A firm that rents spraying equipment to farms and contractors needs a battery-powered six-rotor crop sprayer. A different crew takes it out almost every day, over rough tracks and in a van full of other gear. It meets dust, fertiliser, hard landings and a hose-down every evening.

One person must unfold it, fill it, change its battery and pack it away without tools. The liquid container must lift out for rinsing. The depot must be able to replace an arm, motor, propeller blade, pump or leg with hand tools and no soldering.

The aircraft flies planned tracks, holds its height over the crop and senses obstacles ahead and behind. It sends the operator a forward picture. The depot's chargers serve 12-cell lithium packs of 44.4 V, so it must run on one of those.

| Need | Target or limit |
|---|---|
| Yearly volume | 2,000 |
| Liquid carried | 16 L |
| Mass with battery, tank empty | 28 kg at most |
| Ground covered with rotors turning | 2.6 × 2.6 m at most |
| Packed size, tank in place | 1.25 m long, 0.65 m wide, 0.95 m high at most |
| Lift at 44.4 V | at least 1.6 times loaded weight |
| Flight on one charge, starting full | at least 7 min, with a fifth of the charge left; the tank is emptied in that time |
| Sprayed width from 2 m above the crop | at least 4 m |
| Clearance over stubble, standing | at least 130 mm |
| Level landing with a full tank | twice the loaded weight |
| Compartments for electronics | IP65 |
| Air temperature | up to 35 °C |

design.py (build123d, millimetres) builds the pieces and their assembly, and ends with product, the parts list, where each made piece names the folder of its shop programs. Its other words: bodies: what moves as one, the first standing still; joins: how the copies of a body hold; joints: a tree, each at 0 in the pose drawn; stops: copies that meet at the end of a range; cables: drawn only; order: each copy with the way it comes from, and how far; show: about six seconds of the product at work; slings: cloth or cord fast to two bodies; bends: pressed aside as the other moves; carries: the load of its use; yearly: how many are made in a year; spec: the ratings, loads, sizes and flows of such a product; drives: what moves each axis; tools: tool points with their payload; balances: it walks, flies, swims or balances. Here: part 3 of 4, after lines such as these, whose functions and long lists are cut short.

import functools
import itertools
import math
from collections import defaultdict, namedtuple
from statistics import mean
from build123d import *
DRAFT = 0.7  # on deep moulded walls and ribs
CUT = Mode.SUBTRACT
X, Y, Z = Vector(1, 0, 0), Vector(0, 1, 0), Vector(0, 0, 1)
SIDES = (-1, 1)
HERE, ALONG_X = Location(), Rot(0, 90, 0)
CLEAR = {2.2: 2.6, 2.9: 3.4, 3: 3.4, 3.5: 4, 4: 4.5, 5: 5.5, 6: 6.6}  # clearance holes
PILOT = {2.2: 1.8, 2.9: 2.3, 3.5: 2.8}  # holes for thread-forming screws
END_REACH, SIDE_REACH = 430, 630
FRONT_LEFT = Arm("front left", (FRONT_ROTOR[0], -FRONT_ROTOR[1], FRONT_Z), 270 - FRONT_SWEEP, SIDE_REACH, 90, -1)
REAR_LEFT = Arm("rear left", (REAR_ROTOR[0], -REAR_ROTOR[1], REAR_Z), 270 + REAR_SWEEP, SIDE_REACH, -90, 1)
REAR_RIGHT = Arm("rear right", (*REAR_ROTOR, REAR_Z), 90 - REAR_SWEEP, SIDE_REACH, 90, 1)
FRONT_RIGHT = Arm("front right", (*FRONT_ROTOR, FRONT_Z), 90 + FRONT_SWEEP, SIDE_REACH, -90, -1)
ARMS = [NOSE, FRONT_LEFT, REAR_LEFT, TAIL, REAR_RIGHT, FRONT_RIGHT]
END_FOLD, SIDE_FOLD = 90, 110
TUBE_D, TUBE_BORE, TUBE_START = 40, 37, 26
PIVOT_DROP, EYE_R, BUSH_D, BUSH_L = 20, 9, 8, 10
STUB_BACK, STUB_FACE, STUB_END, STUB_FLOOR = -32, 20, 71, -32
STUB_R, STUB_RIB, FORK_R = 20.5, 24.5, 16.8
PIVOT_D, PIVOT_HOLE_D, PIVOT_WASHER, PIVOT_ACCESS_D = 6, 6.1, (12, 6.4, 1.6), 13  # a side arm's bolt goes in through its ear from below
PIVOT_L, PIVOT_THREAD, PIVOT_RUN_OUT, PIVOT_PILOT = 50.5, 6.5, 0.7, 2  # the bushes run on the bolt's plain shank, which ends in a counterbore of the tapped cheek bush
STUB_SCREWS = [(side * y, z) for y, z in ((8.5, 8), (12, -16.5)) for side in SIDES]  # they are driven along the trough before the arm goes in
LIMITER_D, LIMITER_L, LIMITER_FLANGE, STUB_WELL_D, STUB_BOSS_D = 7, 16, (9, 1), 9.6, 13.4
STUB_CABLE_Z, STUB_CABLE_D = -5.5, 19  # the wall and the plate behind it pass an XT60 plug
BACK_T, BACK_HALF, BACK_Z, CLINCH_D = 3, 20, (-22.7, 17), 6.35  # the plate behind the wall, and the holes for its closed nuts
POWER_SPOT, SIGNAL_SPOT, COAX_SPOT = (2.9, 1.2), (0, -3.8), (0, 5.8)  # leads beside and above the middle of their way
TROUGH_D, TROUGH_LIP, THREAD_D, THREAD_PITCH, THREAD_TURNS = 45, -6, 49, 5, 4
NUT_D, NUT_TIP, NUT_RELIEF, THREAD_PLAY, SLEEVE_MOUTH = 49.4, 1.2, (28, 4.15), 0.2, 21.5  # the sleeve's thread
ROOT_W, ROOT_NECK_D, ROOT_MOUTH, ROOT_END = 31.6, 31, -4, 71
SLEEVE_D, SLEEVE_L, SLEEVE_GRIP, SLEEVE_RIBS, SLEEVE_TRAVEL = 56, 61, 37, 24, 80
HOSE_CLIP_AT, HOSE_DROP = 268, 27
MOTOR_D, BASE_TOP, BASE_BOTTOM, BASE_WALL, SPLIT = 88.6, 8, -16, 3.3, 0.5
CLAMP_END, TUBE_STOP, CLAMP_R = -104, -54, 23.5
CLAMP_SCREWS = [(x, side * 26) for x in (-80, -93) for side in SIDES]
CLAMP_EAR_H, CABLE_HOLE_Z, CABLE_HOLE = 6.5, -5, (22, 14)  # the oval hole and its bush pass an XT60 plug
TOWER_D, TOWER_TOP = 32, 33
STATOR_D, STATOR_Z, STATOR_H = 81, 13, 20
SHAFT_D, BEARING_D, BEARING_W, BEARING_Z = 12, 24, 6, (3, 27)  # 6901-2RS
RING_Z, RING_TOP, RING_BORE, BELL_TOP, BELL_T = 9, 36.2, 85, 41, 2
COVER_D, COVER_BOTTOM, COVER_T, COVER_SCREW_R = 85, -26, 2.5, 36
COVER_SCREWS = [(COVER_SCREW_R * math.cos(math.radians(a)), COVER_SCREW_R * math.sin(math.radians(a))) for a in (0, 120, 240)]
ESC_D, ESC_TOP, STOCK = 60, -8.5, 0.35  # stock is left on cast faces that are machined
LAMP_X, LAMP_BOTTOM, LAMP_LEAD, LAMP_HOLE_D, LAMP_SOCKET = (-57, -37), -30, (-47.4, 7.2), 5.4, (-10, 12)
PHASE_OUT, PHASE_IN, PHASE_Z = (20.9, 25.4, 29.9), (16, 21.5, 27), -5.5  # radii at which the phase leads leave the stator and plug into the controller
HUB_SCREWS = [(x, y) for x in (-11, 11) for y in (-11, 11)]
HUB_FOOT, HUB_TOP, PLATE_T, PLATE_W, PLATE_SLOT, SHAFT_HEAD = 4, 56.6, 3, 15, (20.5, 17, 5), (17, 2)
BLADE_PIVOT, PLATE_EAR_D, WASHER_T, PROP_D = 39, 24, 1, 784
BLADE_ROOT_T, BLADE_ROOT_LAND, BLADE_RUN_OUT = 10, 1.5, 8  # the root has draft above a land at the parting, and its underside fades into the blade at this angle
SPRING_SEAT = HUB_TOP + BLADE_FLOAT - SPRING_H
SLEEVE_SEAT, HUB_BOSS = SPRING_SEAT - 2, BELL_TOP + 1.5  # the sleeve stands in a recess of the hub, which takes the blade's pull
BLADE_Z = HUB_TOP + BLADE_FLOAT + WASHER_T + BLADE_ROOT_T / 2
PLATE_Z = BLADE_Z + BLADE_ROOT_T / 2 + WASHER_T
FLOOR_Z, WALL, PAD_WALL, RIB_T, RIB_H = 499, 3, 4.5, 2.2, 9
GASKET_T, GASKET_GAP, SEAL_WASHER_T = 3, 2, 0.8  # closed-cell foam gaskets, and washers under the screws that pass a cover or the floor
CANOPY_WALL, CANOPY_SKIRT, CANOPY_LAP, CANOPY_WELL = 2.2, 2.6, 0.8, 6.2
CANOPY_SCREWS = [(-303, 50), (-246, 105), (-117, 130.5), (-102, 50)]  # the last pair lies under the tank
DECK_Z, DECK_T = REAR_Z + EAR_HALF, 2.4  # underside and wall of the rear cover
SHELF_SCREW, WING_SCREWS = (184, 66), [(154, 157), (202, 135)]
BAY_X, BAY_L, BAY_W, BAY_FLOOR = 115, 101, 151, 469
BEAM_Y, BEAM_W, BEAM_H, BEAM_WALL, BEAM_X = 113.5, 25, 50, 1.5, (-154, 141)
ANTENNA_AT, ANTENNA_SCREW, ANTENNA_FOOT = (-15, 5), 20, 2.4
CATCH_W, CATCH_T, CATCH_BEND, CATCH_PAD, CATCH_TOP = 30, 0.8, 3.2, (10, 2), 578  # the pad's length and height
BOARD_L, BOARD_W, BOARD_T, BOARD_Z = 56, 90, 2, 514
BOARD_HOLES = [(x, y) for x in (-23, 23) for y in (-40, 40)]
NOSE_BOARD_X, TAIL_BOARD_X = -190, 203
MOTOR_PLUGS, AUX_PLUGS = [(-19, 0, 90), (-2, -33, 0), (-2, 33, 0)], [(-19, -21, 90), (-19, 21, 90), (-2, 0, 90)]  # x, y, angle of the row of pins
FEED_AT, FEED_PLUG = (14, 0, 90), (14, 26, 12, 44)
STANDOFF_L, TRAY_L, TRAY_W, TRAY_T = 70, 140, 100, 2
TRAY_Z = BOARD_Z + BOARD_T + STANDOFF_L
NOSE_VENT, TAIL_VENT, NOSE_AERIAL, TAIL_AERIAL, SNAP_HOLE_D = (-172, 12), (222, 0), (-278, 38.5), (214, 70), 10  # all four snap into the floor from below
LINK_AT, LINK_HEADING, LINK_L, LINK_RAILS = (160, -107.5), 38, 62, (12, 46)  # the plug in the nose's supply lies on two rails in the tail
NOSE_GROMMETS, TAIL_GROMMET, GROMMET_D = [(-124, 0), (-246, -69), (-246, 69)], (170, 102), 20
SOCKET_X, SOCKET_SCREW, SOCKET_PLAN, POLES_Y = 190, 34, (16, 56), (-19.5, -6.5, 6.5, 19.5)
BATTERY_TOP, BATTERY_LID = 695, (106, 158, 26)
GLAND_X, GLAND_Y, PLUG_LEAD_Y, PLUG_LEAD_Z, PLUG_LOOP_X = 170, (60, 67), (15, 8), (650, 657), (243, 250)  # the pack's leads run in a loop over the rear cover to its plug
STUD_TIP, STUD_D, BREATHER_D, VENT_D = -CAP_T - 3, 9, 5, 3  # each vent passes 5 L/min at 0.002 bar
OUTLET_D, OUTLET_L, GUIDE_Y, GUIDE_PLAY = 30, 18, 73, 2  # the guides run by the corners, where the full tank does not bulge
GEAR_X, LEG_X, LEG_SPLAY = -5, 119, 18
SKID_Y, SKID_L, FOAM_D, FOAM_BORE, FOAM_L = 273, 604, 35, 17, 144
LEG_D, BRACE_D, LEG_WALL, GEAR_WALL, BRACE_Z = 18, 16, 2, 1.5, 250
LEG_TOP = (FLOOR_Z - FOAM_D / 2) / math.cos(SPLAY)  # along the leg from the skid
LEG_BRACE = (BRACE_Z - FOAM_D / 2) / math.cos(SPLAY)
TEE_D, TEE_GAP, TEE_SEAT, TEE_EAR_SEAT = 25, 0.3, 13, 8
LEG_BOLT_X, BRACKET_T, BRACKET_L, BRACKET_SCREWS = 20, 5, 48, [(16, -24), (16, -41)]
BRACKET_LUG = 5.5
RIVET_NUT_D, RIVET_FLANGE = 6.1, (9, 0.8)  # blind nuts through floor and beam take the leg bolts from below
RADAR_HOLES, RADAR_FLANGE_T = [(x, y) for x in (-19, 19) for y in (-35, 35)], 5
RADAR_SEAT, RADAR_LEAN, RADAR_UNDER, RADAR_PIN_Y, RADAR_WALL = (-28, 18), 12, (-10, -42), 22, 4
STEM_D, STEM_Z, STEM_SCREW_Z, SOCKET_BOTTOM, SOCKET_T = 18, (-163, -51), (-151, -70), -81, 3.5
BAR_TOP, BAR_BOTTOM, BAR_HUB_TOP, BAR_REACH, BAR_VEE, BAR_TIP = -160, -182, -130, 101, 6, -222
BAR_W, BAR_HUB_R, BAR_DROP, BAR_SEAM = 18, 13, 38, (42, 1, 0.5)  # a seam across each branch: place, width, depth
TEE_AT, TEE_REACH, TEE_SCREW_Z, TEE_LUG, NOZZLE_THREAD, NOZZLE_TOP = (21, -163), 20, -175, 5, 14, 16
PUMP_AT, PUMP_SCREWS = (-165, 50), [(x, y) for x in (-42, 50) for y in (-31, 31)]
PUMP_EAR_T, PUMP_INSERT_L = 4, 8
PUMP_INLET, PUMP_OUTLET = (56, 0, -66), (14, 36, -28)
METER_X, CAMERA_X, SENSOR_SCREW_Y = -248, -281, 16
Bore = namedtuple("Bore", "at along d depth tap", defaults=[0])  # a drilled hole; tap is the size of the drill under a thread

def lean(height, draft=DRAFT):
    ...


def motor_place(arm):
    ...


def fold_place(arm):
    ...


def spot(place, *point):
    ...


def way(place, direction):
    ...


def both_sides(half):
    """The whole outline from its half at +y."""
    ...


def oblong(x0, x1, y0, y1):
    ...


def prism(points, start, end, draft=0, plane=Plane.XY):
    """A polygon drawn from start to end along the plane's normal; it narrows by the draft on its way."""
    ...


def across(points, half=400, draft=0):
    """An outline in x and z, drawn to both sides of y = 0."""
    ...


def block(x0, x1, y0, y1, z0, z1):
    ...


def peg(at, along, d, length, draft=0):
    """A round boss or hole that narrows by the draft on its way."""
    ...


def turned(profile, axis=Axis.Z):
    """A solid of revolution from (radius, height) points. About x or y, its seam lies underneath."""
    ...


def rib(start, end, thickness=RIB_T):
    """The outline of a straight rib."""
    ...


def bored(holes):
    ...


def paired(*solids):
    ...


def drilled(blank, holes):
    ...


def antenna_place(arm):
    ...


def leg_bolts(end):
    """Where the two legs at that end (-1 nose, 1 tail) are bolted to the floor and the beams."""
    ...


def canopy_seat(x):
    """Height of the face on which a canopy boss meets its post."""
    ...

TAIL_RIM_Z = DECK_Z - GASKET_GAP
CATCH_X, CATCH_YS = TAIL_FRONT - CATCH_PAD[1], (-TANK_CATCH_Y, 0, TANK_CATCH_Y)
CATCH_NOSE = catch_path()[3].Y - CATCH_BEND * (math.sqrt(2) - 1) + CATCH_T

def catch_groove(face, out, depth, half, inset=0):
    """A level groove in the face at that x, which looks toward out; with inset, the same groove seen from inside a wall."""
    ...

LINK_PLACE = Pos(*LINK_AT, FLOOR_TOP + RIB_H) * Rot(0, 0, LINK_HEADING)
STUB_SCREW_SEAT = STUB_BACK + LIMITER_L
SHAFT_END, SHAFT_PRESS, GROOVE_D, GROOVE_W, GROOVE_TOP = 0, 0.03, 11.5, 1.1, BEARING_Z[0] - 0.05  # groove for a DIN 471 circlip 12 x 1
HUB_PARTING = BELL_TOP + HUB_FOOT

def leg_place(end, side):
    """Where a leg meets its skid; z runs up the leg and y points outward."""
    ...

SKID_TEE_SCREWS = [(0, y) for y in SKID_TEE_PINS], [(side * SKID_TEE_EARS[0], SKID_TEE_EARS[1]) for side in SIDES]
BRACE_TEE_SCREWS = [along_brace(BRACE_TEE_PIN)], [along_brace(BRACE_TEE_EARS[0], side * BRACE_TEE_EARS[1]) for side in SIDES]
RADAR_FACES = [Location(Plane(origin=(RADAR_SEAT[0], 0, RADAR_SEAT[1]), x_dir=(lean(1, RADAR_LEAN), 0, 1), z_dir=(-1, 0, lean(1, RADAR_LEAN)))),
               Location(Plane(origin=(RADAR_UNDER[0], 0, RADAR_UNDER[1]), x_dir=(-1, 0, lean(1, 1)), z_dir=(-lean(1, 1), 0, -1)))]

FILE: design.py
def radar_side(depth):
    """The bracket's two plates from the side, so far under their outer faces: top, corner and rear end."""
    seat, under = RADAR_FACES
    top, rear = spot(seat, 32, 0, -depth), spot(under, -28, 0, -depth)
    corner = Axis(top, way(seat, X)).intersect(Axis(rear, way(under, X)))
    return [(p.X, p.Z) for p in (top, corner, rear)]


def radar_moulding():
    """Its origin is on the brace, and it looks toward -x."""
    top, corner, rear = radar_side(RADAR_WALL / 2)
    cheek = [top, corner, (rear[0] - 2, rear[1]), (-1, -BRACE_D / 2 - 3), (-1, BRACE_D / 2 + 3)]
    with BuildPart() as cheeks:
        add([prism(oblong(side * RADAR_PIN_Y - 2.2, side * RADAR_PIN_Y + 2.2, -60, 70), -42, 25, 0.6, Plane.YZ) for side in SIDES])
        add([peg((-42, side * RADAR_PIN_Y, 0), X, 8.4, 42, 0.6) for side in SIDES])
        add(across(cheek), mode=Mode.INTERSECT)
    with BuildPart() as bracket:
        add(across(radar_side(0) + radar_side(RADAR_WALL)[::-1]))
        add(prism(oblong(-42, 42, -80, 80), -45, 30, DRAFT, Plane.YZ), mode=Mode.INTERSECT)
        add(cheeks.part)
        add([peg((0, -40, 0), Y, BRACE_D, 80), *(peg((0, side * RADAR_PIN_Y, 0), -X, PILOT[3.5] + 0.3, 27, 0.6) for side in SIDES)], mode=CUT)
    return bracket.part


def radar_holes():
    return [Bore(spot(face, x, y, 0), way(face, -Z), CLEAR[3], RADAR_WALL) for face in RADAR_FACES for x, y in RADAR_HOLES]


def make_radar_bracket():
    return drilled(radar_moulding(), radar_holes())


# ---------------------------------------------------------------- Spray bars, placed as the motor above them


def socket_moulding():
    length = COVER_BOTTOM - SOCKET_BOTTOM
    with BuildPart() as socket:
        with BuildSketch(Plane.XY.offset(COVER_BOTTOM)):
            Circle(18)
            with PolarLocations(COVER_SCREW_R / 2, len(COVER_SCREWS)):
                SlotCenterToCenter(COVER_SCREW_R, 12)
        extrude(amount=-SOCKET_T, taper=2)
        add(peg((0, 0, SOCKET_BOTTOM), Z, TEE_D, length, -0.6))
        with PolarLocations(0, len(COVER_SCREWS)):
            add(prism(rib((10, 0), (30, 0), 2.8), COVER_BOTTOM - 1, COVER_BOTTOM - 15, 1).split(Plane(origin=(30, 0, COVER_BOTTOM - SOCKET_T), z_dir=(-1, 0, 1.6))))
        add([peg((0, 0, STEM_Z[1]), -Z, STEM_D + 0.1, length, -0.55), peg((0, 0, COVER_BOTTOM), -Z, 19.4, COVER_BOTTOM - STEM_Z[1] - 3, 1)], mode=CUT)
        add([peg((*at, COVER_BOTTOM), -Z, CLEAR[3], SOCKET_T) for at in COVER_SCREWS], mode=CUT)
    return socket.part


def stem_holes(heights=STEM_SCREW_Z):
    return [Bore((BAR_HUB_R, 0, z), -X, CLEAR[3], 2 * BAR_HUB_R) for z in heights]


def make_stem_socket():
    return drilled(socket_moulding(), stem_holes(STEM_SCREW_Z[1:]))


def make_stem():
    with BuildPart() as stem:
        with BuildSketch(Plane.XY.offset(STEM_Z[0])):
            Circle(STEM_D / 2)
            Circle(STEM_D / 2 - GEAR_WALL, mode=CUT)
        extrude(amount=STEM_Z[1] - STEM_Z[0])
        add(bored(stem_holes()), mode=CUT)
    return stem.part


BAR_TURNS, BAR_PARTING = (BAR_VEE, 180 - BAR_VEE), BAR_TOP - 3.3


def bar_line(z):
    """A line along one branch that starts at height z: level by the hub, then falling to the tip."""
    return [(0, z), (20, z), (BAR_REACH + 15, z - BAR_DROP * (BAR_REACH - 5) / (BAR_REACH - 20))]


def under_bar(z):
    return across([*bar_line(z), (BAR_REACH + 15, -250), (0, -250)])


def bar_moulding():
    half, (seam_x, seam_w, seam_depth) = BAR_W / 2, BAR_SEAM
    with BuildPart() as seam:
        add(block(seam_x - seam_w / 2, seam_x + seam_w / 2, -BAR_W, BAR_W, BAR_TIP, BAR_TOP))
        add(under_bar(BAR_TOP - seam_depth), mode=CUT)
    with BuildPart() as branch:
        add(prism(oblong(0, BAR_REACH, -half - 0.4, half + 0.4), BAR_TOP, BAR_TIP, DRAFT))
        add(across([*bar_line(BAR_TOP), *bar_line(BAR_BOTTOM)[::-1]]), mode=Mode.INTERSECT)
        chamfer(branch.edges().filter_by(lambda e: e.length > 15 and abs(e.center().Y) > 5 and e.center().Z > BAR_TOP - 21 and abs(e.tangent_at().X) > 0.5), 2.5)
        add(prism(oblong(BAR_HUB_R - 3, BAR_REACH + 5, 2.6 - half, half - 2.6), BAR_TIP - 5, BAR_TOP, DRAFT).intersect(under_bar(BAR_TOP - 4.2)), mode=CUT)
        add(seam.part, mode=CUT)
        boss = Solid.make_loft([Wire(Edge.make_ellipse(r + 0.2, r, Plane(origin=(BAR_REACH, 0, BAR_TIP + z)))) for z, r in ((0, 10.2), (34, 10.2 + lean(34)))])
        add(boss.intersect(under_bar(BAR_TOP + 0.5)))
        add(peg((BAR_REACH, 0, BAR_TIP), Z, 12, 34, DRAFT), mode=CUT)
    with BuildPart() as bar:
        add([Rot(0, 0, turn) * branch.part for turn in BAR_TURNS])
        add(turned([(0, BAR_BOTTOM - 1), *((BAR_HUB_R - lean(abs(z - BAR_PARTING)), z) for z in (BAR_BOTTOM - 1, BAR_PARTING, BAR_HUB_TOP)), (0, BAR_HUB_TOP)]))
        add([peg((0, 0, STEM_Z[0]), Z, STEM_D + 0.1, BAR_HUB_TOP - STEM_Z[0] + 1, -0.55), peg((0, 0, BAR_BOTTOM - 1), Z, 19.6, STEM_Z[0] - 2 - BAR_BOTTOM, DRAFT)], mode=CUT)
    return bar.part


def nozzle_place(turn):
    return Rot(0, 0, turn) * Pos(BAR_REACH, 0, BAR_TIP)


def bar_holes():
    threads = [Bore(nozzle_place(turn).position, Z, NOZZLE_THREAD, 33, 12.5) for turn in BAR_TURNS]  # M14 x 1.5
    return [*stem_holes(STEM_SCREW_Z[:1]), Bore((0, BAR_HUB_R, TEE_SCREW_Z), -Y, CLEAR[3], 2 * BAR_HUB_R), *threads]


def make_spray_bar():
    return drilled(bar_moulding(), bar_holes())


# ---------------------------------------------------------------- Bought parts

SCREW_HEADS = {"ISO4762": {3: (5.5, 3), 4: (7, 4), 5: (8.5, 5), 6: (10, 6)}, "ISO7380": {3: (5.7, 1.65), 4: (7.6, 2.2), 5: (9.5, 2.75), 6: (10.5, 3.3)}, "TAPPING": {2.2: (4.2, 1.8), 2.9: (5.5, 2.4), 3.5: (6.6, 2.9)}}
WASHER_9_T = 0.8  # of the plain M4 and the large M3 washer
NUTS = {"ISO10511 M3": (3, 5.5, 4)}  # thread, across flats, height
FASTENERS = {"Stub screw": ("ISO4762", 5, 30), "Clamp screw": ("ISO4762", 4, 14), "Cover screw": ("ISO7380", 3, 16), "Long cover screw": ("ISO7380", 3, 20),
             "Hub screw": ("ISO4762", 4, 10), "Plate screw": ("ISO7380", 4, 10), "Blade bolt": ("ISO4762", 6, 30), "Leg bolt": ("ISO4762", 4, 16), "Bracket screw": ("ISO4762", 3, 20),
             "Tube bolt": ("ISO4762", 3, 35), "Tee screw": ("ISO4762", 3, 25), "Radar screw": ("ISO4762", 3, 14), "Fitting bolt": ("ISO4762", 3, 40), "Pump screw": ("ISO4762", 4, 12),
             "Sensor screw": ("ISO7380", 3, 10), "Board screw": ("ISO7380", 3, 6), "Socket screw": ("ISO7380", 3, 12), "Catch screw": ("TAPPING", 2.9, 6.5),
             "Ear screw": ("TAPPING", 2.2, 6.5), "Clip screw": ("TAPPING", 2.2, 9.5), "Shelf screw": ("TAPPING", 2.9, 9.5), "Canopy screw": ("TAPPING", 2.9, 13), "Brace screw": ("TAPPING", 3.5, 32)}
UP, DOWN = (Align.CENTER, Align.CENTER, Align.MIN), (Align.CENTER, Align.CENTER, Align.MAX)


@functools.cache
def make_screw(standard, d, length):
    width, height = SCREW_HEADS[standard][d]
    r, head = d / 2, width / 2
    tip = [(0.1 * d, -length), (r, 0.8 * d - length)] if standard == "TAPPING" else [(0.4 * d, -length), (r, 0.1 * d - length)]
    with BuildPart() as screw:
        with BuildSketch(Plane.XZ):
            with BuildLine():
                shoulder = {"ISO4762": 0.9, "ISO7380": 0.15, "TAPPING": 0.55}[standard] * height
                crown = {"ISO4762": 0.9, "ISO7380": 0.42, "TAPPING": 0.62}[standard] * head
                Polyline((crown, height), (0, height), (0, -length), *tip, (r, 0), (head, 0), (head, shoulder))
                SagittaArc((crown, height), (head, shoulder), 0.1 * (head - crown))
            make_face()
        revolve(axis=Axis.Z)
        with BuildSketch(Plane.XY.offset(height)):
            if standard == "TAPPING":
                Rectangle(d, 0.25 * d)
                Rectangle(0.25 * d, d)
            else:
                RegularPolygon((0.8 if standard == "ISO4762" else 0.62) * r, 6, major_radius=False)
        extrude(amount=-0.55 * height, mode=CUT)
    return screw.part


def make_nut(d, flats, height):
    with BuildPart() as nut:
        with BuildSketch():
            RegularPolygon(flats / 2, 6, major_radius=False)
            Circle(d / 2, mode=CUT)
        extrude(amount=height)
    return nut.part


def make_insert(d, length):
    with BuildPart() as insert:
        Cylinder((d + 1) / 2, length, align=DOWN)
        Cylinder(d / 2, length, align=DOWN, mode=CUT)
    return insert.part


def lathed(*profile):
    """A bought part that is round, from its radii and heights."""
    with BuildPart() as part:
        with BuildSketch(Plane.XZ):
            Polygon(*profile, align=None)
        revolve(axis=Axis.Z)
    return part.part


def make_bush():
    r = BUSH_D / 2 + 0.015
    return lathed((3.03, 1), (6, 1), (6, 0), (r, 0), (r, 1.5 - BUSH_L), (r - 0.3, 1 - BUSH_L), (3.03, 1 - BUSH_L))


MAIN_D, MOTOR_LEAD_D, THIN_D, SIGNAL_D, SENSOR_D = 6.5, 4.5, 2.5, 3, 2  # leads
PUMP_LEADS, RADAR_LEADS = [(0, -4.5), (4.5, 0), (0, 4.5), (-4.5, 0)], [(0, -3), (0, 3)]


def make_grommet(d, leads):
    """A closed grommet whose membrane grips each lead."""
    r = GROMMET_D / 2
    with BuildPart() as grommet:
        add(lathed((0, -0.5), (7.5, -0.5), (7.5, 2), (r + 1.7, 2), (r + 2.5, 1), (r + 2.5, 0), (r, 0), (r, -WALL), (r + 2.5, -WALL), (r + 2.5, -WALL - 1), (r + 1.7, -WALL - 2),
                   (7.5, -WALL - 2), (7.5, 0.5 - WALL), (0, 0.5 - WALL)))
        with Locations(leads):
            Cylinder(d / 2, 4 * WALL, mode=CUT)
    return grommet.part


def make_lead_seal(coax):
    """It is slipped over the leads and pushed through backing plate and wall from inside; it closes the hole and holds the leads fast."""
    r, depth, (beside, high) = STUB_CABLE_D / 2 + 0.4, PAD_WALL + BACK_T, POWER_SPOT
    with BuildPart() as seal:
        add(lathed((0, 0), (r - 0.9, 0), (r, 0.9), (r, depth), (r + 1.4, depth), (r + 1.4, depth + 2), (0, depth + 2)))
        for at, d in [((-beside, high), MOTOR_LEAD_D), (POWER_SPOT, MOTOR_LEAD_D), (SIGNAL_SPOT, SIGNAL_D), *[(COAX_SPOT, SENSOR_D)] * coax]:
            with Locations(at):
                Cylinder(d / 2, 3 * depth, mode=CUT)
    return seal.part


def make_lead_bush():
    with BuildPart() as bush:
        with BuildSketch():
            SlotOverall(*(size + 0.3 for size in CABLE_HOLE))
        extrude(amount=6.5)
        chamfer(bush.edges().group_by(Axis.Z)[0], 0.5)
        with BuildSketch():
            SlotOverall(*(size - 2.2 for size in CABLE_HOLE))
        extrude(amount=6.5, mode=CUT)
    return bush.part


def make_limiter():
    """It takes the squeeze of a stub screw, whose head bears at z = 0."""
    bore, r, (flange, t) = CLEAR[5] / 2, LIMITER_D / 2 + 0.02, LIMITER_FLANGE
    return lathed((bore, 0), (flange / 2, 0), (flange / 2, -t), (r, -t), (r, 0.8 - LIMITER_L), (r - 0.3, -LIMITER_L), (bore, -LIMITER_L))


CLINCH_THREAD = (-1.4, 8.5)


def make_clinch_nut():
    """Its knurled shank is pressed into the backing plate, whose inner face is at z = 0 and whose metal flows round it; its far end is closed."""
    r, (mouth, end) = CLINCH_D / 2 + 0.05, CLINCH_THREAD
    return lathed((2.5, mouth), (r - 0.15, mouth), (r, mouth + 0.3), (r, 0), (4.35, 0), (4.35, 2.2), (3.5, 2.6), (3.5, end + 1.3), (0, end + 1.3), (0, end), (2.5, end))


SNAP_TOP = WALL + 6


def snap_foot():
    """Four barbed legs, which pass the floor from z = 0 and pull a sealing lip against it."""
    r = SNAP_HOLE_D / 2 - 0.03
    with BuildPart() as foot:
        add(lathed((r - 0.9, 0), (r, 0), (r, WALL), (r + 0.4, WALL), (r - 0.3, SNAP_TOP - 3), (r - 0.9, SNAP_TOP - 3)))
        with Locations((0, 0, 0.2)), PolarLocations(0, 2, 0, 180):
            Box(2 * SNAP_HOLE_D, 2.4, SNAP_TOP, align=UP, mode=CUT)
    return foot.part


def make_vent():
    """The membrane lies under the cap, which is open at four places round its rim."""
    with BuildPart() as vent:
        add([snap_foot(), lathed((4, 0), (8, 0), (8, -4.4), (7.2, -5.2), (0, -5.2), (0, -4), (4, -4))])
        with Locations((0, 0, -3.2)), PolarLocations(6, 4):
            Box(6, 4, 1.6, mode=CUT)
    return vent.part


def make_aerial():
    """A half-wave whip, which hangs from the floor."""
    with BuildPart() as aerial:
        add([snap_foot(), lathed((0, SNAP_TOP), (2, SNAP_TOP), (2, 0), (6.5, 0), (6.5, -4), (4.5, -6), (4.2, -22), (3, -83), (2, -85), (0, -85))])
    return aerial.part

def make_rivet_nut():
    r, (flange, high) = RIVET_NUT_D / 2, RIVET_FLANGE
    grip = WALL + BEAM_WALL - high
    return lathed((2, high), (flange / 2, high), (flange / 2, 0), (r, 0), (r, -grip), (r + 1.1, -grip), (r + 1.1, -grip - 1.2), (r, -grip - 1.6), (r, -14), (0, -14), (0, -12), (2, -12))


def make_breather():
    """Its stem is pushed up into the strap's stud, whose tip is at z = 0."""
    r, bore = BREATHER_D / 2 + 0.1, VENT_D / 2
    return lathed((bore, 4), (r - 0.2, 4), (r, 3.4), (r, 0), (4, 0), (4, -0.6), (r, -1.4), (bore + 0.4, -6), (bore, -6))


def make_dowel():
    return lathed((0, 0), (1.5, 0), (1.5, 20), (0, 20))


def make_standoff():
    with BuildPart() as standoff:
        with BuildSketch():
            RegularPolygon(2.75, 6, major_radius=False)
        extrude(amount=STANDOFF_L)
        Cylinder(1.5, 6, align=DOWN)
        with Locations((0, 0, STANDOFF_L)):
            Cylinder(1.5, 6, align=DOWN, mode=CUT)
    return standoff.part


def make_circlip():
    with BuildPart() as ring:
        with BuildSketch():
            with Locations((0, 0.4)):
                Circle(GROOVE_D / 2 + 1.4)
            with Locations((0, -6.4)):
                RectangleRounded(10, 4.6, 1)
            Circle(GROOVE_D / 2, mode=CUT)
            Rectangle(3.3, 12, align=(Align.CENTER, Align.MAX), mode=CUT)
            with Locations((-3.3, -6.7), (3.3, -6.7)):
                Circle(0.85, mode=CUT)
        extrude(amount=1)
    return ring.part


def make_stator():
    """36 slots; the winding heads stand out above and below the stack."""
    r, bore = STATOR_D / 2, TOWER_D / 2 + 0.02
    with BuildPart() as stator:
        add(lathed((bore, 0), (20.5, 0), (21.5, -2.5), (r - 3.5, -2.5), (r - 2.5, 0), (r, 0), (r, STATOR_H), (r - 2.5, STATOR_H), (r - 3.5, STATOR_H + 2.2), (21.5, STATOR_H + 2.2), (20.5, STATOR_H), (bore, STATOR_H)))
        with BuildSketch():
            with PolarLocations(r, 36):
                Rectangle(4, 1.8)
        extrude(amount=STATOR_H, mode=CUT)
    return stator.part


def make_magnet_ring():
    """The steel ring of the bell, with its 40 magnets."""
    with BuildPart() as ring:
        with BuildSketch():
            Circle(MOTOR_D / 2)
            Circle(RING_BORE / 2, mode=CUT)
        extrude(amount=RING_TOP - RING_Z)
        with BuildSketch(Plane.XY.offset(STATOR_Z - RING_Z)):
            with PolarLocations(RING_BORE / 2 - 0.6, 40):
                Rectangle(2, 5)
        extrude(amount=STATOR_H)
    return ring.part


def make_speed_controller():
    """On its top stand the potted root of its supply and signal leads, toward the arm, and the sockets for the three phases and the lamp."""
    floor, (lamp_x, lamp_y) = COVER_BOTTOM + COVER_T, LAMP_SOCKET
    with BuildPart() as controller:
        Cylinder(ESC_D / 2, ESC_TOP - floor, align=UP)
        add([block(-ESC_D / 2, 12 - ESC_D / 2, -5.6, 5.6, 1, -floor), block(-12, 0, -PHASE_IN[-1] - 3, 3 - PHASE_IN[0], 1, PHASE_Z + 3.5 - floor)])
        add(block(lamp_x - 3, lamp_x + 3, lamp_y - 9, lamp_y, 1, CABLE_HOLE_Z + 2.5 - floor))
        add([peg((0, -r, PHASE_Z - floor), -X, MOTOR_LEAD_D, 1) for r in PHASE_IN], mode=CUT)
        add(peg((lamp_x, lamp_y, CABLE_HOLE_Z - floor), -Y, SENSOR_D, 1), mode=CUT)
    return controller.part


def make_lamp():
    with BuildPart() as lamp:
        with BuildSketch(Plane.YZ.offset(LAMP_X[0])):
            Polygon(*[(y, z) for z, y in both_sides([(-13, 21), (LAMP_BOTTOM + 3, 21), (LAMP_BOTTOM, 17)])], align=None)
            Circle(CLAMP_R + 0.02, mode=CUT)
        extrude(amount=TUBE_STOP + 4.2 - LAMP_X[0])
        with BuildSketch(Plane.YZ.offset(TUBE_STOP + 4.2)):
            Polygon(*[(y, z) for z, y in both_sides([(BASE_BOTTOM, 21), (LAMP_BOTTOM + 3, 21), (LAMP_BOTTOM, 17)])], align=None)
        extrude(amount=LAMP_X[1] - TUBE_STOP - 4.2)
        Cylinder(MOTOR_D / 2 + 0.3, 100, mode=CUT)
        with Locations([(-50, side * 22, -24) for side in SIDES]):
            Box(1.5, 4, 14, mode=CUT)
    return lamp.part


def case(length, width, height, r=3, bevel=1):
    """A closed case that stands on z = 0."""
    with BuildPart() as box:
        with BuildSketch():
            RectangleRounded(length, width, r)
        extrude(amount=height)
        chamfer(box.edges().group_by(Axis.Z)[-1], bevel)
    return box.part


RADAR_BODY = (62, 62, 25)


def make_radar():
    with BuildPart() as radar:
        add([case(76, 84, RADAR_FLANGE_T, 6, 0.5), case(*RADAR_BODY, 6, 3)])
        with Locations([(x, y, RADAR_FLANGE_T) for x, y in RADAR_HOLES]):
            Hole(CLEAR[3] / 2)
    return radar.part


def make_antenna():
    """A satellite antenna on its post."""
    with BuildPart() as antenna:
        with BuildSketch():
            SlotCenterToCenter(2 * ANTENNA_SCREW, 10, rotation=90)
            Circle(9)
            with Locations((0, -ANTENNA_SCREW), (0, ANTENNA_SCREW)):
                Circle(CLEAR[2.2] / 2, mode=CUT)
        extrude(amount=ANTENNA_FOOT)
        add(lathed((0, 1), (8, 1), (6, 10), (6, 36), (15, 39), (15.5, 40), (15.5, 52), (12, 54), (12, 107), (10.5, 109), (0, 109)))
    return antenna.part


def make_battery():
    """A cased pack with a strap handle, a button and charge lamps."""
    length, width, lid = BATTERY_LID
    top = BATTERY_TOP - BAY_FLOOR
    with BuildPart() as battery:
        add([case(BAY_L - 1, BAY_W - 1, top - 5, 6), Pos(0, 0, top - lid) * case(length, width, lid, 8, 3)])
        with Locations([(x * (length / 2 - 4), y * (width / 2 - 4), top - 14) for x in SIDES for y in SIDES]):
            Cylinder(7, 14, align=UP, mode=CUT)
            Cylinder(2.6, 1.6, align=UP)
        with Locations((0, -59, top), (0, 59, top)):
            Box(26, 26, 9, align=UP)
        with BuildSketch(Plane.YZ):
            Polygon(*[(y, top + z) for z, y in both_sides([(10, 34), (7, 50), (4, 50), (7, 34)])], align=None)
        extrude(amount=10, both=True)
        with BuildSketch(Plane.XY.offset(top)):
            with Locations((40, 28)):
                RectangleRounded(16, 62, 4)
            with Locations((-41, 12)):
                RectangleRounded(15, 42, 4)
        extrude(amount=-0.8, mode=CUT)
        with BuildSketch(Plane.XY.offset(top - 0.8)):
            with Locations((40, 49)):
                RectangleRounded(10, 10, 2)
            with Locations([(40, y) for y in (6, 16, 26, 36)]):
                SlotOverall(8, 3.5)
            with Locations([(-41, y) for y in (0, 12, 24)]):
                Circle(3.2)
        extrude(amount=0.8)
        with Locations((GLAND_X - BAY_X, mean(GLAND_Y), mean(PLUG_LEAD_Z) - BAY_FLOOR)):  # the leads leave here
            Box(6, 18, 18, align=(Align.MAX, Align.CENTER, Align.CENTER))
        front = BAY_X - (BAY_L - 1) / 2
        add(Pos(-BAY_X, 0, -BAY_FLOOR) * catch_groove(front, -1, CATCH_X - CATCH_T + CATCH_NOSE - front, CATCH_W / 2 + 3), mode=CUT)
        with Locations([(x, 8 - width / 2, top) for x in (22, 38)]):
            Hole(1.5, 1)
        with BuildSketch(Plane.XZ.offset(width / 2)), Locations((30, top - 12)):  # the seam round the hatch of the balancing socket
            RectangleRounded(22, 18, 3)
            RectangleRounded(20.4, 16.4, 2.2, mode=CUT)
        extrude(amount=-0.8, mode=CUT)
        add(paired(peg((-12, BAY_W / 2 + 0.8, 0), Z, 5, top - lid)), mode=CUT)
    return battery.part


DECK_TOP = DECK_Z + DECK_T
SOCKET_Z, SOCKET_FLANGE, PLUG_TOP, SOCKET_DEPTH, POLE_D = (-14, 14), 3, 666, 12, 7


def plug_outline(play):
    """The nose of the battery plug, round at one end and square at the other so that it fits one way only."""
    width, length = (size - 3 - 2 * play for size in SOCKET_PLAN)
    with BuildSketch() as nose:
        SlotOverall(length, width, rotation=90)
        Rectangle(width, length / 2, align=(Align.CENTER, Align.MIN))
    return nose.sketch


def make_battery_socket():
    """The pins are on the aircraft, where they are dead while they are bare."""
    with BuildPart() as socket:
        with BuildSketch(Plane.XY.offset(SOCKET_Z[0])):
            RectangleRounded(*SOCKET_PLAN, 3)
        extrude(amount=SOCKET_Z[1] - SOCKET_Z[0])
        extrude(Pos(0, 0, SOCKET_Z[1]) * plug_outline(0), amount=SOCKET_DEPTH, dir=-Z, mode=CUT)
        with Locations([(0, y, SOCKET_Z[1] - SOCKET_DEPTH) for y in POLES_Y]):
            Cylinder(POLE_D / 2, SOCKET_DEPTH - 2, align=UP)
    return socket.part


def make_socket_holder():
    """The socket's flange, with its dust lid standing open."""
    with BuildPart() as holder:
        with BuildSketch():
            with Locations((0, -6)):
                RectangleRounded(21, 90, 3)
            RectangleRounded(*(size - 0.04 for size in SOCKET_PLAN), 3, mode=CUT)
            with Locations((0, -SOCKET_SCREW), (0, SOCKET_SCREW)):
                Circle(CLEAR[3] / 2, mode=CUT)
        extrude(amount=SOCKET_FLANGE)
        with Locations((3, -45, 0)):
            add([case(12, 10, 16, 2), Pos(0, 0, 14) * case(20, 12, 60, 3, 2)])
    return holder.part


def make_battery_plug():
    """The live contacts lie deep in its nose; it is pulled by the head, which stands above the cover."""
    height = PLUG_TOP - DECK_TOP - SOCKET_Z[1]
    with BuildPart() as plug:
        add([case(*SOCKET_PLAN, height - 1, 3), Pos(0, 0, height - 4) * case(*(size + 5 for size in SOCKET_PLAN), 4, 4)])
        extrude(plug_outline(0.15), amount=SOCKET_DEPTH - 0.3, dir=-Z)
        with Locations([(0, y, 0) for y in POLES_Y]):
            Cylinder(POLE_D / 2 + 0.02, SOCKET_DEPTH, align=DOWN, mode=CUT)
    return plug.part


def make_board_plug(plug):
    return case(*plug[1:], 2, 0.6)


def make_link_plug():
    """A mated pair that lies on its edge, with its leads along x."""
    with BuildPart() as plug:
        with BuildSketch(Plane.YZ), Locations((0, FEED_PLUG[1] / 2)):
            RectangleRounded(FEED_PLUG[2], FEED_PLUG[1], 2)
        extrude(amount=LINK_L)
    return plug.part


FC_PORTS, FC_PORT_Y, FC_PLUG = (-31, -26, -21, -16, 13, 19, 25, 31), 14, (4.4, 9, 5)  # two rows of keyed plugs in its top
FC, PMU, RTK, RECEIVER = ((5, 0), (72, 48, 22)), ((58, 0), (22, 54, 15)), ((-53, 0), (28, 54, 15)), ((-56, 0), (41, 51, 13))  # place on the plate and size; the radio lies on the positioning unit
PUMP_AXIS_Z = -28


def make_flight_controller():
    length, width, height = FC[1]
    with BuildPart() as controller:
        add(case(length, width, height - FC_PLUG[2]))
        with Locations([(x, side * FC_PORT_Y, height) for x in FC_PORTS for side in SIDES]):
            Box(*FC_PLUG, align=DOWN)
    return controller.part


def make_pump(side):
    """It hangs from its foot at z = 0: motor, head, the inlet below and the outlet beside the head."""
    (in_x, _, in_z), (out_x, out_y, out_z) = PUMP_INLET, PUMP_OUTLET
    with BuildPart() as pump:
        with BuildSketch(), Locations([(x, 0) for x, y in PUMP_SCREWS if y > 0]):
            SlotCenterToCenter(2 * PUMP_SCREWS[1][1], 10, rotation=90)
        extrude(amount=-PUMP_EAR_T)
        add([Pos(4, 0, -7) * case(106, 42, 7, 5, 0.5), peg((-48, 0, PUMP_AXIS_Z), X, 44, 62), peg((12, 0, PUMP_AXIS_Z), X, 52, 54)])
        add([peg((in_x, 0, in_z), Z, 18, 20), peg((out_x, -side * out_y, out_z), X, 17, 28), peg((out_x + 20, 0, out_z), Y * -side, 16, out_y)])
        add([peg((*at, 0), -Z, CLEAR[4], PUMP_EAR_T) for at in PUMP_SCREWS], mode=CUT)
    return pump.part


METER_SIZE, METER_OUTLET = (32, 56, 42), (-6, 34, -33)


def make_flow_meter():
    length, width, height = METER_SIZE
    with BuildPart() as meter:
        add(Rot(180, 0, 0) * case(*METER_SIZE, 4, 2))
        add([peg((length / 2 + 8, side * (PUMP_AT[1] - PUMP_OUTLET[1]), PUMP_OUTLET[2]), -X, 18, 10) for side in SIDES])
        add(peg((METER_OUTLET[0], -METER_OUTLET[1], METER_OUTLET[2]), Y, 13, 2 * METER_OUTLET[1]))
        add([peg((0, side * SENSOR_SCREW_Y, 0), -Z, 3, 7) for side in SIDES], mode=CUT)
    return meter.part


def make_camera():
    with BuildPart() as camera:
        add([Rot(180, 0, 0) * case(22, 42, 24, 3, 2), peg((-17, 0, -13), X, 14, 8)])
        add([peg((-17, 0, -13), X, 9, 1), *(peg((0, side * SENSOR_SCREW_Y, 0), -Z, 3, 7) for side in SIDES)], mode=CUT)
    return camera.part


OUTLET_PORT, OUTLET_SPREAD = (26, -30), 35


def outlet_port(side):
    return Vector(-1, 0, 0).rotate(Axis.Z, -side * OUTLET_SPREAD)


def make_tank_outlet():
    """It is spin-welded on the tank's spout, at z = 0 of the tank's bottom; its strainer stands inside"""
    r, (reach, z) = OUTLET_D / 2 + 0.06, OUTLET_PORT
    with BuildPart() as outlet:
        add(lathed((0, z - 11), (r + 1, z - 11), (r + 3.5, z - 8), (r + 3.5, -6), (r, -6), (r, -OUTLET_L), (11, -OUTLET_L), (11, 25), (0, 27)))
        add([peg((0, 0, z), outlet_port(side), 18, reach) for side in SIDES])
        add([peg((0, 0, z - 6), Z, 19, 52), *(peg((0, 0, z), outlet_port(side), 9, reach) for side in SIDES)], mode=CUT)
        with Locations((0, 0, 5)), PolarLocations(10, 8):
            Box(4, 2, 34, mode=CUT)
    return outlet.part


def make_hose_tee():
    """Its run lies along x and its branch points up; a lug hangs below."""
    lug_y = BAR_HUB_R - TEE_AT[0]
    with BuildPart() as tee:
        add([peg((-TEE_REACH, 0, 0), X, 14.6, 2 * TEE_REACH), peg((0, 0, 0), Z, 14, TEE_REACH + 3), block(-5, 5, lug_y, lug_y + TEE_LUG, TEE_SCREW_Z - TEE_AT[1] - 4.5, -2)])
        add([peg((-TEE_REACH, 0, 0), X, 8, 2 * TEE_REACH), peg((0, 0, 0), Z, 7.8, TEE_REACH + 3), peg((0, lug_y, TEE_SCREW_Z - TEE_AT[1]), Y, CLEAR[3], TEE_LUG)], mode=CUT)
    return tee.part


def make_release_ring():
    return lathed((4, 0), (5, 0), (5, 1.5), (6.1, 1.5), (6.1, 4), (4, 4))


NOZZLE_SEAT = -59


def make_nozzle_body():
    """It screws up into the bar at z = 0; the anti-drip valve points along x."""
    r = NOZZLE_THREAD / 2
    with BuildPart() as body:
        add(lathed((0, NOZZLE_TOP), (r, NOZZLE_TOP), (r, 0), (9.5, 0), (9.5, -5), (7.5, -6), (7.5, -19), (11, -20), (11, -23), (9, -24), (9, -46), (11.5, -48), (11.5, NOZZLE_SEAT), (0, NOZZLE_SEAT)))
        add([peg((0, 0, -33), X, 16, 20), peg((16, 0, -33), X, 24, 6)])
        with Locations(Pos(0, 0, -33) * ALONG_X):  # the valve's cap: a flange and a cone with four fins to turn it by
            add(turned([(0, 21), (13.5, 21), (13.5, 24), (11.5, 24), (10.5, 31), (6.5, 33), (6, 40), (0, 40)]))
            with PolarLocations(0, 4):
                add(across([(0, 23), (13.5, 23), (6.5, 39.5), (0, 39.5)], 1))
        Cylinder(3, 130, mode=CUT)
    return body.part


def make_nozzle_cap():
    with BuildPart() as cap:
        add(lathed((0.6, -22), (3.5, -22), (4.5, -18), (10, -18), (13.5, -13), (13.5, 0), (0.6, 0)))
        with BuildSketch(Plane.YZ):
            Polygon(*[(y, z) for z, y in both_sides([(-2, 13), (-6, 19), (-17, 19), (-17, 9)])], align=None)
        extrude(amount=1.5, both=True)
        Cylinder(0.6, 50, mode=CUT)
    return cap.part


# ---------------------------------------------------------------- Layout and order of assembly

PLACES, BODIES, JOINS, JOINTS, STOPS, DRIVES, SLINGS, BENDS = defaultdict(list), {"frame": []}, [], [], [], [], [], []


def numbers(vector):
    return [round(v, 4) + 0 for v in Vector(vector)]


def put(name, place, body="frame"):
    PLACES[name].append(place)
    copy = f"{name}-{len(PLACES[name])}"
    BODIES.setdefault(body, []).append(copy)
    return copy


def aimed(place, point, along):
    """A place at that point of another, with its z along that direction."""
    return place * Location(Plane(origin=point, z_dir=along))


class Steps(list):
    """Steps of assembly, in order."""

    def move(self, copies, direction, travel, **words):
        self.append({"put": copies, "from": numbers(direction), "travel": travel, **words})

    def fit(self, name, *places, along=Z, travel=30, body="frame", join=None):
        """Copies that come in along an axis of their own; join: the copy that they are joined to, and how."""
        copies = [put(name, place, body) for place in places]
        for direction, group in itertools.groupby(zip(places, copies), lambda pair: numbers(way(pair[0], along))):
            self.move([copy for place, copy in group], direction, travel)
        JOINS.extend([copy, *join] for copy in copies if join)
        return copies if len(copies) > 1 else copies[0]

    def screw(self, name, *places, body="frame", locked_in=None):
        """locked_in: the copy in whose thread it is set with medium thread locker."""
        return self.fit(name, *places, travel=FASTENERS[name][2] + 2, body=body, join=locked_in and (locked_in, "glue"))

    def sealed_screw(self, name, *places, travel=30):
        self.fit("Sealing washer", *places, travel=travel)
        self.fit(name, *(place * Pos(0, 0, SEAL_WASHER_T) for place in places), travel=travel)

    def bolt(self, name, grip, *places, nut="M3 lock nut", body="frame"):
        self.screw(name, *places, body=body)
        self.fit(nut, *(place * Pos(0, 0, -grip) * Rot(180, 0, 0) for place in places), travel=FASTENERS[name][2] - grip + 2, body=body)

    def group(self, name, steps, direction, travel):
        self.append({"group": name, "steps": list(steps)})
        self.move([f"@{name}"], direction, travel)


def hinge(name, on, moves, place, axis=Z, **words):
    JOINTS.append({"name": name, "type": "hinge", "on": on, "moves": moves, "at": numbers(place.position), "axis": numbers(way(place, axis)), **words})


def brace_place(end):
    """On a brace's middle; -x looks away from the tank."""
    return Pos(GEAR_X + end * LEG_X, 0, BRACE_Z) * Rot(0, 0, 90 + end * 90)


def radar_place(end, face):
    return brace_place(end) * RADAR_FACES[face]


def landing_gear():
    gear, skids = Steps(), []
    for end in SIDES:
        hoop, mount = Steps(), Steps()
        hoop.fit("Brace", brace_place(end) * Rot(0, 0, 90))
        for side in SIDES:
            place = leg_place(end, side)
            leg = hoop.fit("Leg", place, along=Y)
            bracket = hoop.fit("Leg bracket", place * Pos(0, 0, LEG_TOP), travel=BRACKET_L + 10, join=(leg, "clamp"))
            for y, z in BRACKET_SCREWS:
                half = BRACKET_LUG + 0.63 - lean(-4 - z, 0.6)
                hoop.bolt("Bracket screw", 2 * half, aimed(place, (half, y, LEG_TOP + z), X))
            tee = place * Location(Plane(origin=(0, 0, LEG_BRACE), x_dir=-Y, z_dir=-X))
            for name, along in (("Left brace tee", Z), ("Right brace tee", -Z)):
                hoop.fit(name, tee, along=along, join=(leg, "clamp"))
            for name, seat, points in zip(("Tube bolt", "Tee screw"), (TEE_SEAT, TEE_EAR_SEAT), BRACE_TEE_SCREWS):
                hoop.bolt(name, 2 * seat, *(tee * Pos(*at, seat) for at in points))
            skids.append((side, place, leg))
        mount.fit("Radar bracket", brace_place(end))
        for face in (0, 1) if end < 0 else (0,):
            mount.fit("Radar", radar_place(end, face))
            mount.bolt("Radar screw", RADAR_FLANGE_T + RADAR_WALL, *(radar_place(end, face) * Pos(*at, RADAR_FLANGE_T) for at in RADAR_HOLES))
        hoop.group(f"radars {end}", mount, X * end, 45)
        hoop.screw("Brace screw", *(aimed(brace_place(end), (BRACE_D / 2, side * RADAR_PIN_Y, 0), X) for side in SIDES))
        nuts = [gear.fit("Rivet nut", aimed(HERE, (x, y, FLOOR_Z + RIVET_FLANGE[1]), -Z), travel=18, join=(f"Beam-{1 + (y > 0)}", "crimp")) for x, y in leg_bolts(end)]
        gear.group(f"legs {end}", hoop, -Z, 30)
        for at, nut in zip(leg_bolts(end), nuts):
            seat = aimed(HERE, (*at, FLOOR_Z - BRACKET_T), -Z)
            gear.fit("M4 washer", seat, travel=10)
            gear.screw("Leg bolt", seat * Pos(0, 0, WASHER_9_T), locked_in=nut)
    for side in SIDES:
        middle = Pos(-LEG_X, 0, 0) * leg_place(1, side)
        skid = gear.fit("Skid", middle, along=Y)
        for place, leg in [(place, leg) for at, place, leg in skids if at == side]:
            outer = place * Location(Plane(origin=(0, 0, 0), x_dir=-X, z_dir=Y))
            gear.fit("Skid tee", outer, outer * Rot(0, 180, 0), join=(leg, "clamp"))
            for name, seat, points in zip(("Tube bolt", "Tee screw"), (TEE_SEAT, TEE_EAR_SEAT), SKID_TEE_SCREWS):
                gear.bolt(name, 2 * seat, *(outer * Pos(*at, seat) for at in points))
        gear.fit("Skid sleeve", *(aimed(middle, (end * (SKID_L / 2 + 1 - FOAM_L), 0, 0), X * end) for end in SIDES), travel=FOAM_L + 5, join=(skid, "press"))  # stretched on
    return gear


def spray_place(arm):
    """Under a front motor; y points to the nose."""
    return motor_place(arm) * Rot(0, 0, 0 if arm is FRONT_RIGHT else 180)


def spray_bar(arm, body):
    work, place, tee = Steps(), spray_place(arm), spray_place(arm) * Pos(0, *TEE_AT)
    work.fit("Spray bar", place, body=body)
    for turn in BAR_TURNS:
        at = place * nozzle_place(turn)
        work.move([put("Nozzle body", at, body), put("Nozzle cap", at * Pos(0, 0, NOZZLE_SEAT), body), put("Nozzle ring", at * Pos(0, 0, NOZZLE_TOP), body)], -Z, 30)
    rings = [put("Tee ring", aimed(tee, along * reach, along), body) for along, reach in ((X, TEE_REACH), (-X, TEE_REACH), (Z, TEE_REACH + 3))]
    work.move([put("Hose tee", tee, body), *rings], way(place, Y), 20)
    work.bolt("Fitting bolt", 2 * BAR_HUB_R + TEE_LUG - lean(BAR_PARTING - TEE_SCREW_Z) + 0.03, aimed(place, (0, BAR_HUB_R + TEE_LUG, TEE_SCREW_Z), Y), body=body)
    work.fit("Stem", place, body=body)
    half = BAR_HUB_R - lean(STEM_SCREW_Z[0] - BAR_PARTING) + 0.03
    work.bolt("Tube bolt", 2 * half, aimed(place, (half, 0, STEM_SCREW_Z[0]), X), body=body)
    return work


def motor(arm, body, rotor):
    """The motor unit on the bench, from its base."""
    work, place, bell = Steps(), motor_place(arm), Steps()
    base = work.fit("Motor base", place, body=body)
    work.fit("Lead bush", place * Location(Plane(origin=(-37.5, 0, CABLE_HOLE_Z), x_dir=Y, z_dir=-X)), travel=70, body=body, join=(base, "press"))
    inner_rings = []
    for z, along in zip(BEARING_Z, (-Z, Z)):
        outer, inner = put("Bearing outer ring", place * Pos(0, 0, z), body), put("Bearing inner ring", place * Pos(0, 0, z), rotor)
        work.move([outer, inner], along, 35)
        JOINS.append([outer, base, "press"])  # with a retaining compound, which holds it when the tower is hot
        inner_rings.append(inner)
    stator = work.fit("Stator", place * Pos(0, 0, STATOR_Z), body=body, join=(base, "glue"))
    cap = bell.fit("Bell cap", place, body=rotor)
    shaft = bell.fit("Motor shaft", place, travel=45, body=rotor, join=(cap, "press"))
    ring = bell.fit("Magnet ring", place * Pos(0, 0, RING_Z), along=-Z, travel=45, body=rotor, join=(cap, "glue"))
    work.group(f"{arm.name} bell", bell, Z, 45)
    work.fit("Circlip", place * Pos(0, 0, GROOVE_TOP - 1.05), along=-Z, body=rotor, join=(shaft, "snap"))
    JOINS.extend([inner, shaft, "glue"] for inner in inner_rings)
    work.fit("Lamp", place, along=-Z, body=body, join=(base, "glue"))
    lid = Steps()
    cover = lid.fit("Motor cover", place, body=body)
    lid.fit("Speed controller", place * Pos(0, 0, COVER_BOTTOM + COVER_T), body=body, join=(cover, "glue"))  # with an adhesive that conducts heat
    work.group(f"{arm.name} lid", lid, -Z, 30)
    sprays = arm in (FRONT_LEFT, FRONT_RIGHT)
    if sprays:
        work.fit("Stem socket", place, along=-Z, body=body)
    work.screw("Long cover screw" if sprays else "Cover screw", *(aimed(place, (*at, COVER_BOTTOM - SOCKET_T * sprays), -Z) for at in COVER_SCREWS), body=body, locked_in=base)
    hinge(f"{arm.name} rotor", body, rotor, place)
    DRIVES.append({"joint": f"{arm.name} rotor", "by": [stator, ring], "rated": 2.8, "peak": 5, "speed": 23400, "brake": False})
    return work, base


BLADE_STOP = (-141, 151)
BLADES_ASIDE, ROTORS_ACROSS = 93, {FRONT_LEFT: 66, FRONT_RIGHT: -113}


def propeller(arm, work):
    rotor, place = f"{arm.name} rotor", motor_place(arm) * Rot(0, 0, 90)
    hub = work.fit("Hub", place, body=rotor)  # four screws off the axis drive it, and the two blade bolts key the top plate
    work.screw("Hub screw", *(place * Pos(*at, HUB_PARTING) for at in HUB_SCREWS), body=rotor, locked_in=f"Bell cap-{ARMS.index(arm) + 1}")
    pivots = [place * Rot(0, 0, turn) * Pos(BLADE_PIVOT, 0, BLADE_Z) for turn in (0, 180)]
    for number, pivot in enumerate(pivots, 1):
        name = f"{arm.name} blade {number}"
        for piece, seat in (("Blade sleeve", SLEEVE_SEAT), ("Wave spring", SPRING_SEAT)):
            work.fit(piece, pivot * Pos(0, 0, seat - BLADE_Z), body=rotor)
        washer = work.fit("Blade washer", pivot * Pos(0, 0, -BLADE_ROOT_T / 2 - WASHER_T), body=rotor)
        blade = work.fit("Anticlockwise blade" if arm.hand > 0 else "Clockwise blade", pivot, body=name)
        work.fit("Blade washer", pivot * Pos(0, 0, BLADE_ROOT_T / 2), body=rotor)
        hinge(name, rotor, name, pivot, range=sorted(arm.hand * angle for angle in BLADE_STOP), holds_by=[washer, blade])
    work.fit("Top plate", place * Pos(0, 0, PLATE_Z), body=rotor)
    work.screw("Plate screw", place * Pos(0, 0, PLATE_Z + PLATE_T), body=rotor, locked_in=hub)
    work.screw("Blade bolt", *(place * Pos(side * BLADE_PIVOT, 0, PLATE_Z + PLATE_T) for side in SIDES), body=rotor, locked_in=hub)


def stowed(arm):
    """The joint values of an arm that is ready to fold: sleeve run back, blades side by side."""
    out, skew = -1 if arm in (FRONT_LEFT, FRONT_RIGHT) else 1, {REAR_LEFT: -4, REAR_RIGHT: 4}.get(arm, 0)
    return {f"{arm.name} sleeve": SLEEVE_TRAVEL / THREAD_PITCH * 360, f"{arm.name} blade 1": skew + out * BLADES_ASIDE, f"{arm.name} blade 2": skew - out * BLADES_ASIDE}

def arm_stub(arm, kind, housing, work):
    """The backing plate goes in from inside, and the stub is screwed to it from outside."""
    place, plate, fork = fold_place(arm), Steps(), Steps()
    inner = STUB_BACK - PAD_WALL - BACK_T
    wall = motor_place(arm) * Pos(inner - arm.reach, 0, 0) * Rot(0, DRAFT, 0) * Rot(arm.roll, 0, 0) * Pos(BACK_T, 0, 0)  # its inner face, which has draft
    backing = plate.fit("Backing plate", wall * Location(Plane(origin=(0, 0, 0), x_dir=-Y, z_dir=-X)), join=(housing, "glue"))  # bedded in sealant
    seats = [aimed(place, (inner - 0.03 + lean(spot(place, 0, y, z).Z - arm.rotor[2]), y, z), -X) for y, z in STUB_SCREWS]
    nuts = plate.fit("Clinch nut", *seats, travel=5, join=(backing, "press"))
    work.group(f"{arm.name} plate", plate, way(place, -X), 8)
    stub = fork.fit(f"{kind} stub", place)
    heads = [aimed(place, (STUB_SCREW_SEAT, y, z), X) for y, z in STUB_SCREWS]
    fork.fit("Stub insert", *heads, travel=STUB_END - STUB_BACK, join=(stub, "press"))
    cheeks = [aimed(place, (0, side * STUB_RIB, -PIVOT_DROP), Y * side) for side in SIDES]
    near, far = sorted(cheeks, key=lambda cheek: way(cheek, Z).dot(Y + Z))  # the bolt goes in from below, or from the left
    fork.fit("Plain cheek bush", near, travel=10, join=(stub, "press"))
    tapped_bush = fork.fit("Tapped cheek bush", far, travel=10, join=(stub, "press"))
    work.group(f"{arm.name} stub", fork, way(place, X), 70)
    for head, nut in zip(heads, nuts):
        work.fit("Stub screw", head, travel=STUB_END - STUB_BACK + 15, join=(nut, "glue"))  # thread locker
    return stub, near, tapped_bush


def folding_arm(arm, work):
    own, place, body = Steps(), fold_place(arm), f"{arm.name} arm"
    kind, fold = ("End", END_FOLD) if arm.reach == END_REACH else ("Side", SIDE_FOLD)
    pivot, front, housing = place * Pos(0, 0, -PIVOT_DROP), arm in (FRONT_LEFT, FRONT_RIGHT), "Nose housing-1" if arm.rotor[0] < 0 else "Tail housing-1"
    stub, bolt_seat, tapped_bush = arm_stub(arm, kind, housing, work)
    if front:  # its lead goes through the stub while the fork is open
        work.fit("Antenna", antenna_place(arm))
        work.screw("Ear screw", *(antenna_place(arm) * Pos(0, side * ANTENNA_SCREW, ANTENNA_FOOT) for side in SIDES))
    root = own.fit("Arm root", place, body=body)
    own.fit("Pivot bush", *(aimed(pivot, (0, side * ROOT_W / 2, 0), Y * side) for side in SIDES), travel=12, body=body, join=(root, "press"))
    tube = own.fit(f"{kind} arm tube", place * Pos(TUBE_START, 0, 0) * ALONG_X, travel=50, body=body, join=(root, "glue"))
    own.fit("Lock saddle", place, along=-Z, body=body, join=(tube, "glue"))
    work.extend([{"group": body, "steps": list(own)}, {"put": [f"@{body}"], "path": [numbers(way(place, -Z) * 3), numbers(way(place, X) * 90)]}])
    work.fit("Pivot washer", bolt_seat, travel=10)
    work.fit("Pivot bolt", bolt_seat * Pos(0, 0, PIVOT_WASHER[2]), travel=PIVOT_L + 2, join=(tapped_bush, "glue"))  # thread locker
    sleeve = work.fit("Lock sleeve", place * Pos(SLEEVE_MOUTH, 0, 0) * ALONG_X, travel=arm.reach, body=f"{arm.name} sleeve")
    work[-1].update(lead=THREAD_PITCH, at=numbers(place.position))
    if front:
        clip = motor_place(arm) * Location(Plane(origin=(HOSE_CLIP_AT - arm.reach, 0, 0), x_dir=Y, z_dir=X))
        work.fit("Hose clip", clip, travel=arm.reach - HOSE_CLIP_AT, body=body, join=(tube, "press"))  # stretched on
    unit, base = motor(arm, body, f"{arm.name} rotor")
    work.group(f"{arm.name} motor", unit, -Z, 70)
    cap = work.fit("Clamp cap", motor_place(arm), body=body, join=(tube, "clamp"))
    JOINS.append([base, tube, "clamp"])
    work.screw("Clamp screw", *(motor_place(arm) * Pos(*at, SPLIT + CLAMP_EAR_H) for at in CLAMP_SCREWS), body=body, locked_in=base)
    hole = Plane(origin=spot(place, STUB_BACK, 0, STUB_CABLE_Z), x_dir=way(motor_place(arm), -Y), z_dir=way(place, -X))  # the motor's leads have come through it
    work.fit("Front lead seal" if front else "Lead seal", Location(hole), travel=18, join=(housing, "press"))
    if front:
        work.group(f"{arm.name} spray bar", spray_bar(arm, body), -Z, 35)
        half = TEE_D / 2 + lean(STEM_SCREW_Z[1] - SOCKET_BOTTOM, 0.6) + 0.03
        work.bolt("Tube bolt", 2 * half, aimed(spray_place(arm), (half, 0, STEM_SCREW_Z[1]), X), body=body)
    first = {FRONT_LEFT: REAR_LEFT, FRONT_RIGHT: REAR_RIGHT}.get(arm)
    hinge(f"{arm.name} fold", "frame", body, pivot, Y, range=[0, fold], holds_by=[sleeve, stub], after={**stowed(arm), **({**stowed(first), f"{first.name} fold": fold} if first else {})})
    JOINTS.append({"name": f"{arm.name} sleeve", "type": "screw", "on": body, "moves": f"{arm.name} sleeve", "at": numbers(place.position), "axis": numbers(way(place, X)),
                   "pitch": THREAD_PITCH, "range": [0, SLEEVE_TRAVEL / THREAD_PITCH * 360], "comes_out": True})  # off its thread after five turns, then it slides
    STOPS.extend([{"joint": f"{arm.name} fold", "at": 0, "between": [tube, stub]}, {"joint": f"{arm.name} fold", "at": fold, "between": [root, stub]}])


BOARD_PLACES = {"nose": Pos(NOSE_BOARD_X, 0, BOARD_Z), "tail": Pos(TAIL_BOARD_X, 0, BOARD_Z) * Rot(0, 0, 180)}
TRAY_TOP = Pos(NOSE_BOARD_X, 0, TRAY_Z + TRAY_T)
RADIO_PLACE = TRAY_TOP * Pos(*RECEIVER[0], RTK[1][2])
SOCKET_PLACE = Pos(SOCKET_X, 0, DECK_TOP)


def electrics(work):
    for name, place in BOARD_PLACES.items():
        card = Steps()
        board = card.fit("Power board", place)
        for piece, plugs in (("Motor plug", MOTOR_PLUGS), ("Accessory plug", AUX_PLUGS), ("Feed plug", [FEED_AT])):
            card.fit(piece, *(place * Pos(x, y, BOARD_T) * Rot(0, 0, angle) for x, y, angle in plugs), join=(board, "solder"))
        work.group(f"{name} board", card, Z, 120)
    work.screw("Board screw", *(BOARD_PLACES["tail"] * Pos(*at, BOARD_T) for at in BOARD_HOLES))
    work.fit("Link plug", LINK_PLACE, join=("Tail housing-1", "glue"))  # the nose's half, on foam tape
    work.fit("Standoff", *(BOARD_PLACES["nose"] * Pos(*at, BOARD_T) for at in BOARD_HOLES))
    tray = work.fit("Controller plate", Pos(0, 0, -TRAY_T) * TRAY_TOP, travel=70)
    work.screw("Board screw", *(TRAY_TOP * Pos(*at) for at in BOARD_HOLES))
    for name, (at, size) in (("Flight controller", FC), ("Power module", PMU), ("Positioning unit", RTK)):
        work.fit(name, TRAY_TOP * Pos(*at), travel=60, join=(tray, "glue"))  # on foam tape
    work.fit("Receiver", RADIO_PLACE, travel=60, join=("Positioning unit-1", "glue"))  # on foam tape


def covers(work):
    work.fit("Canopy gasket", HERE, travel=80, join=("Nose housing-1", "glue"))
    work.fit("Canopy", HERE, travel=80)
    work.sealed_screw("Canopy screw", *(Pos(x, side * y, canopy_seat(x) + CANOPY_WELL) for x, y in CANOPY_SCREWS for side in SIDES), travel=40)
    lid = Steps()
    cover = lid.fit("Rear cover", HERE)
    socket = [put("Battery socket", SOCKET_PLACE), put("Socket holder", SOCKET_PLACE)]
    lid.move(socket, Z, 50)
    JOINS.append([*socket, "press"])  # sold as one part
    JOINS.append([socket[1], cover, "glue"])  # its flange is bedded in sealant
    seats = [SOCKET_PLACE * Pos(0, side * SOCKET_SCREW, SOCKET_FLANGE) for side in SIDES]
    lid.fit("Sealing washer", *seats)
    lid.bolt("Socket screw", SEAL_WASHER_T + SOCKET_FLANGE + DECK_T, *(seat * Pos(0, 0, SEAL_WASHER_T) for seat in seats))
    work.fit("Rear gasket", Pos(0, 0, TAIL_RIM_Z), join=("Tail housing-1", "glue"))  # self-adhesive
    work.group("rear cover", lid, Z, 40)
    work.sealed_screw("Shelf screw", *(Pos(SHELF_SCREW[0], side * SHELF_SCREW[1], DECK_TOP) for side in SIDES))
    work.screw("Ear screw", *(Pos(x, side * y, DECK_TOP) for x, y in WING_SCREWS for side in SIDES))


TANK_LIFT, BATTERY_LIFT, PLUG_LIFT = 560, 180, 30
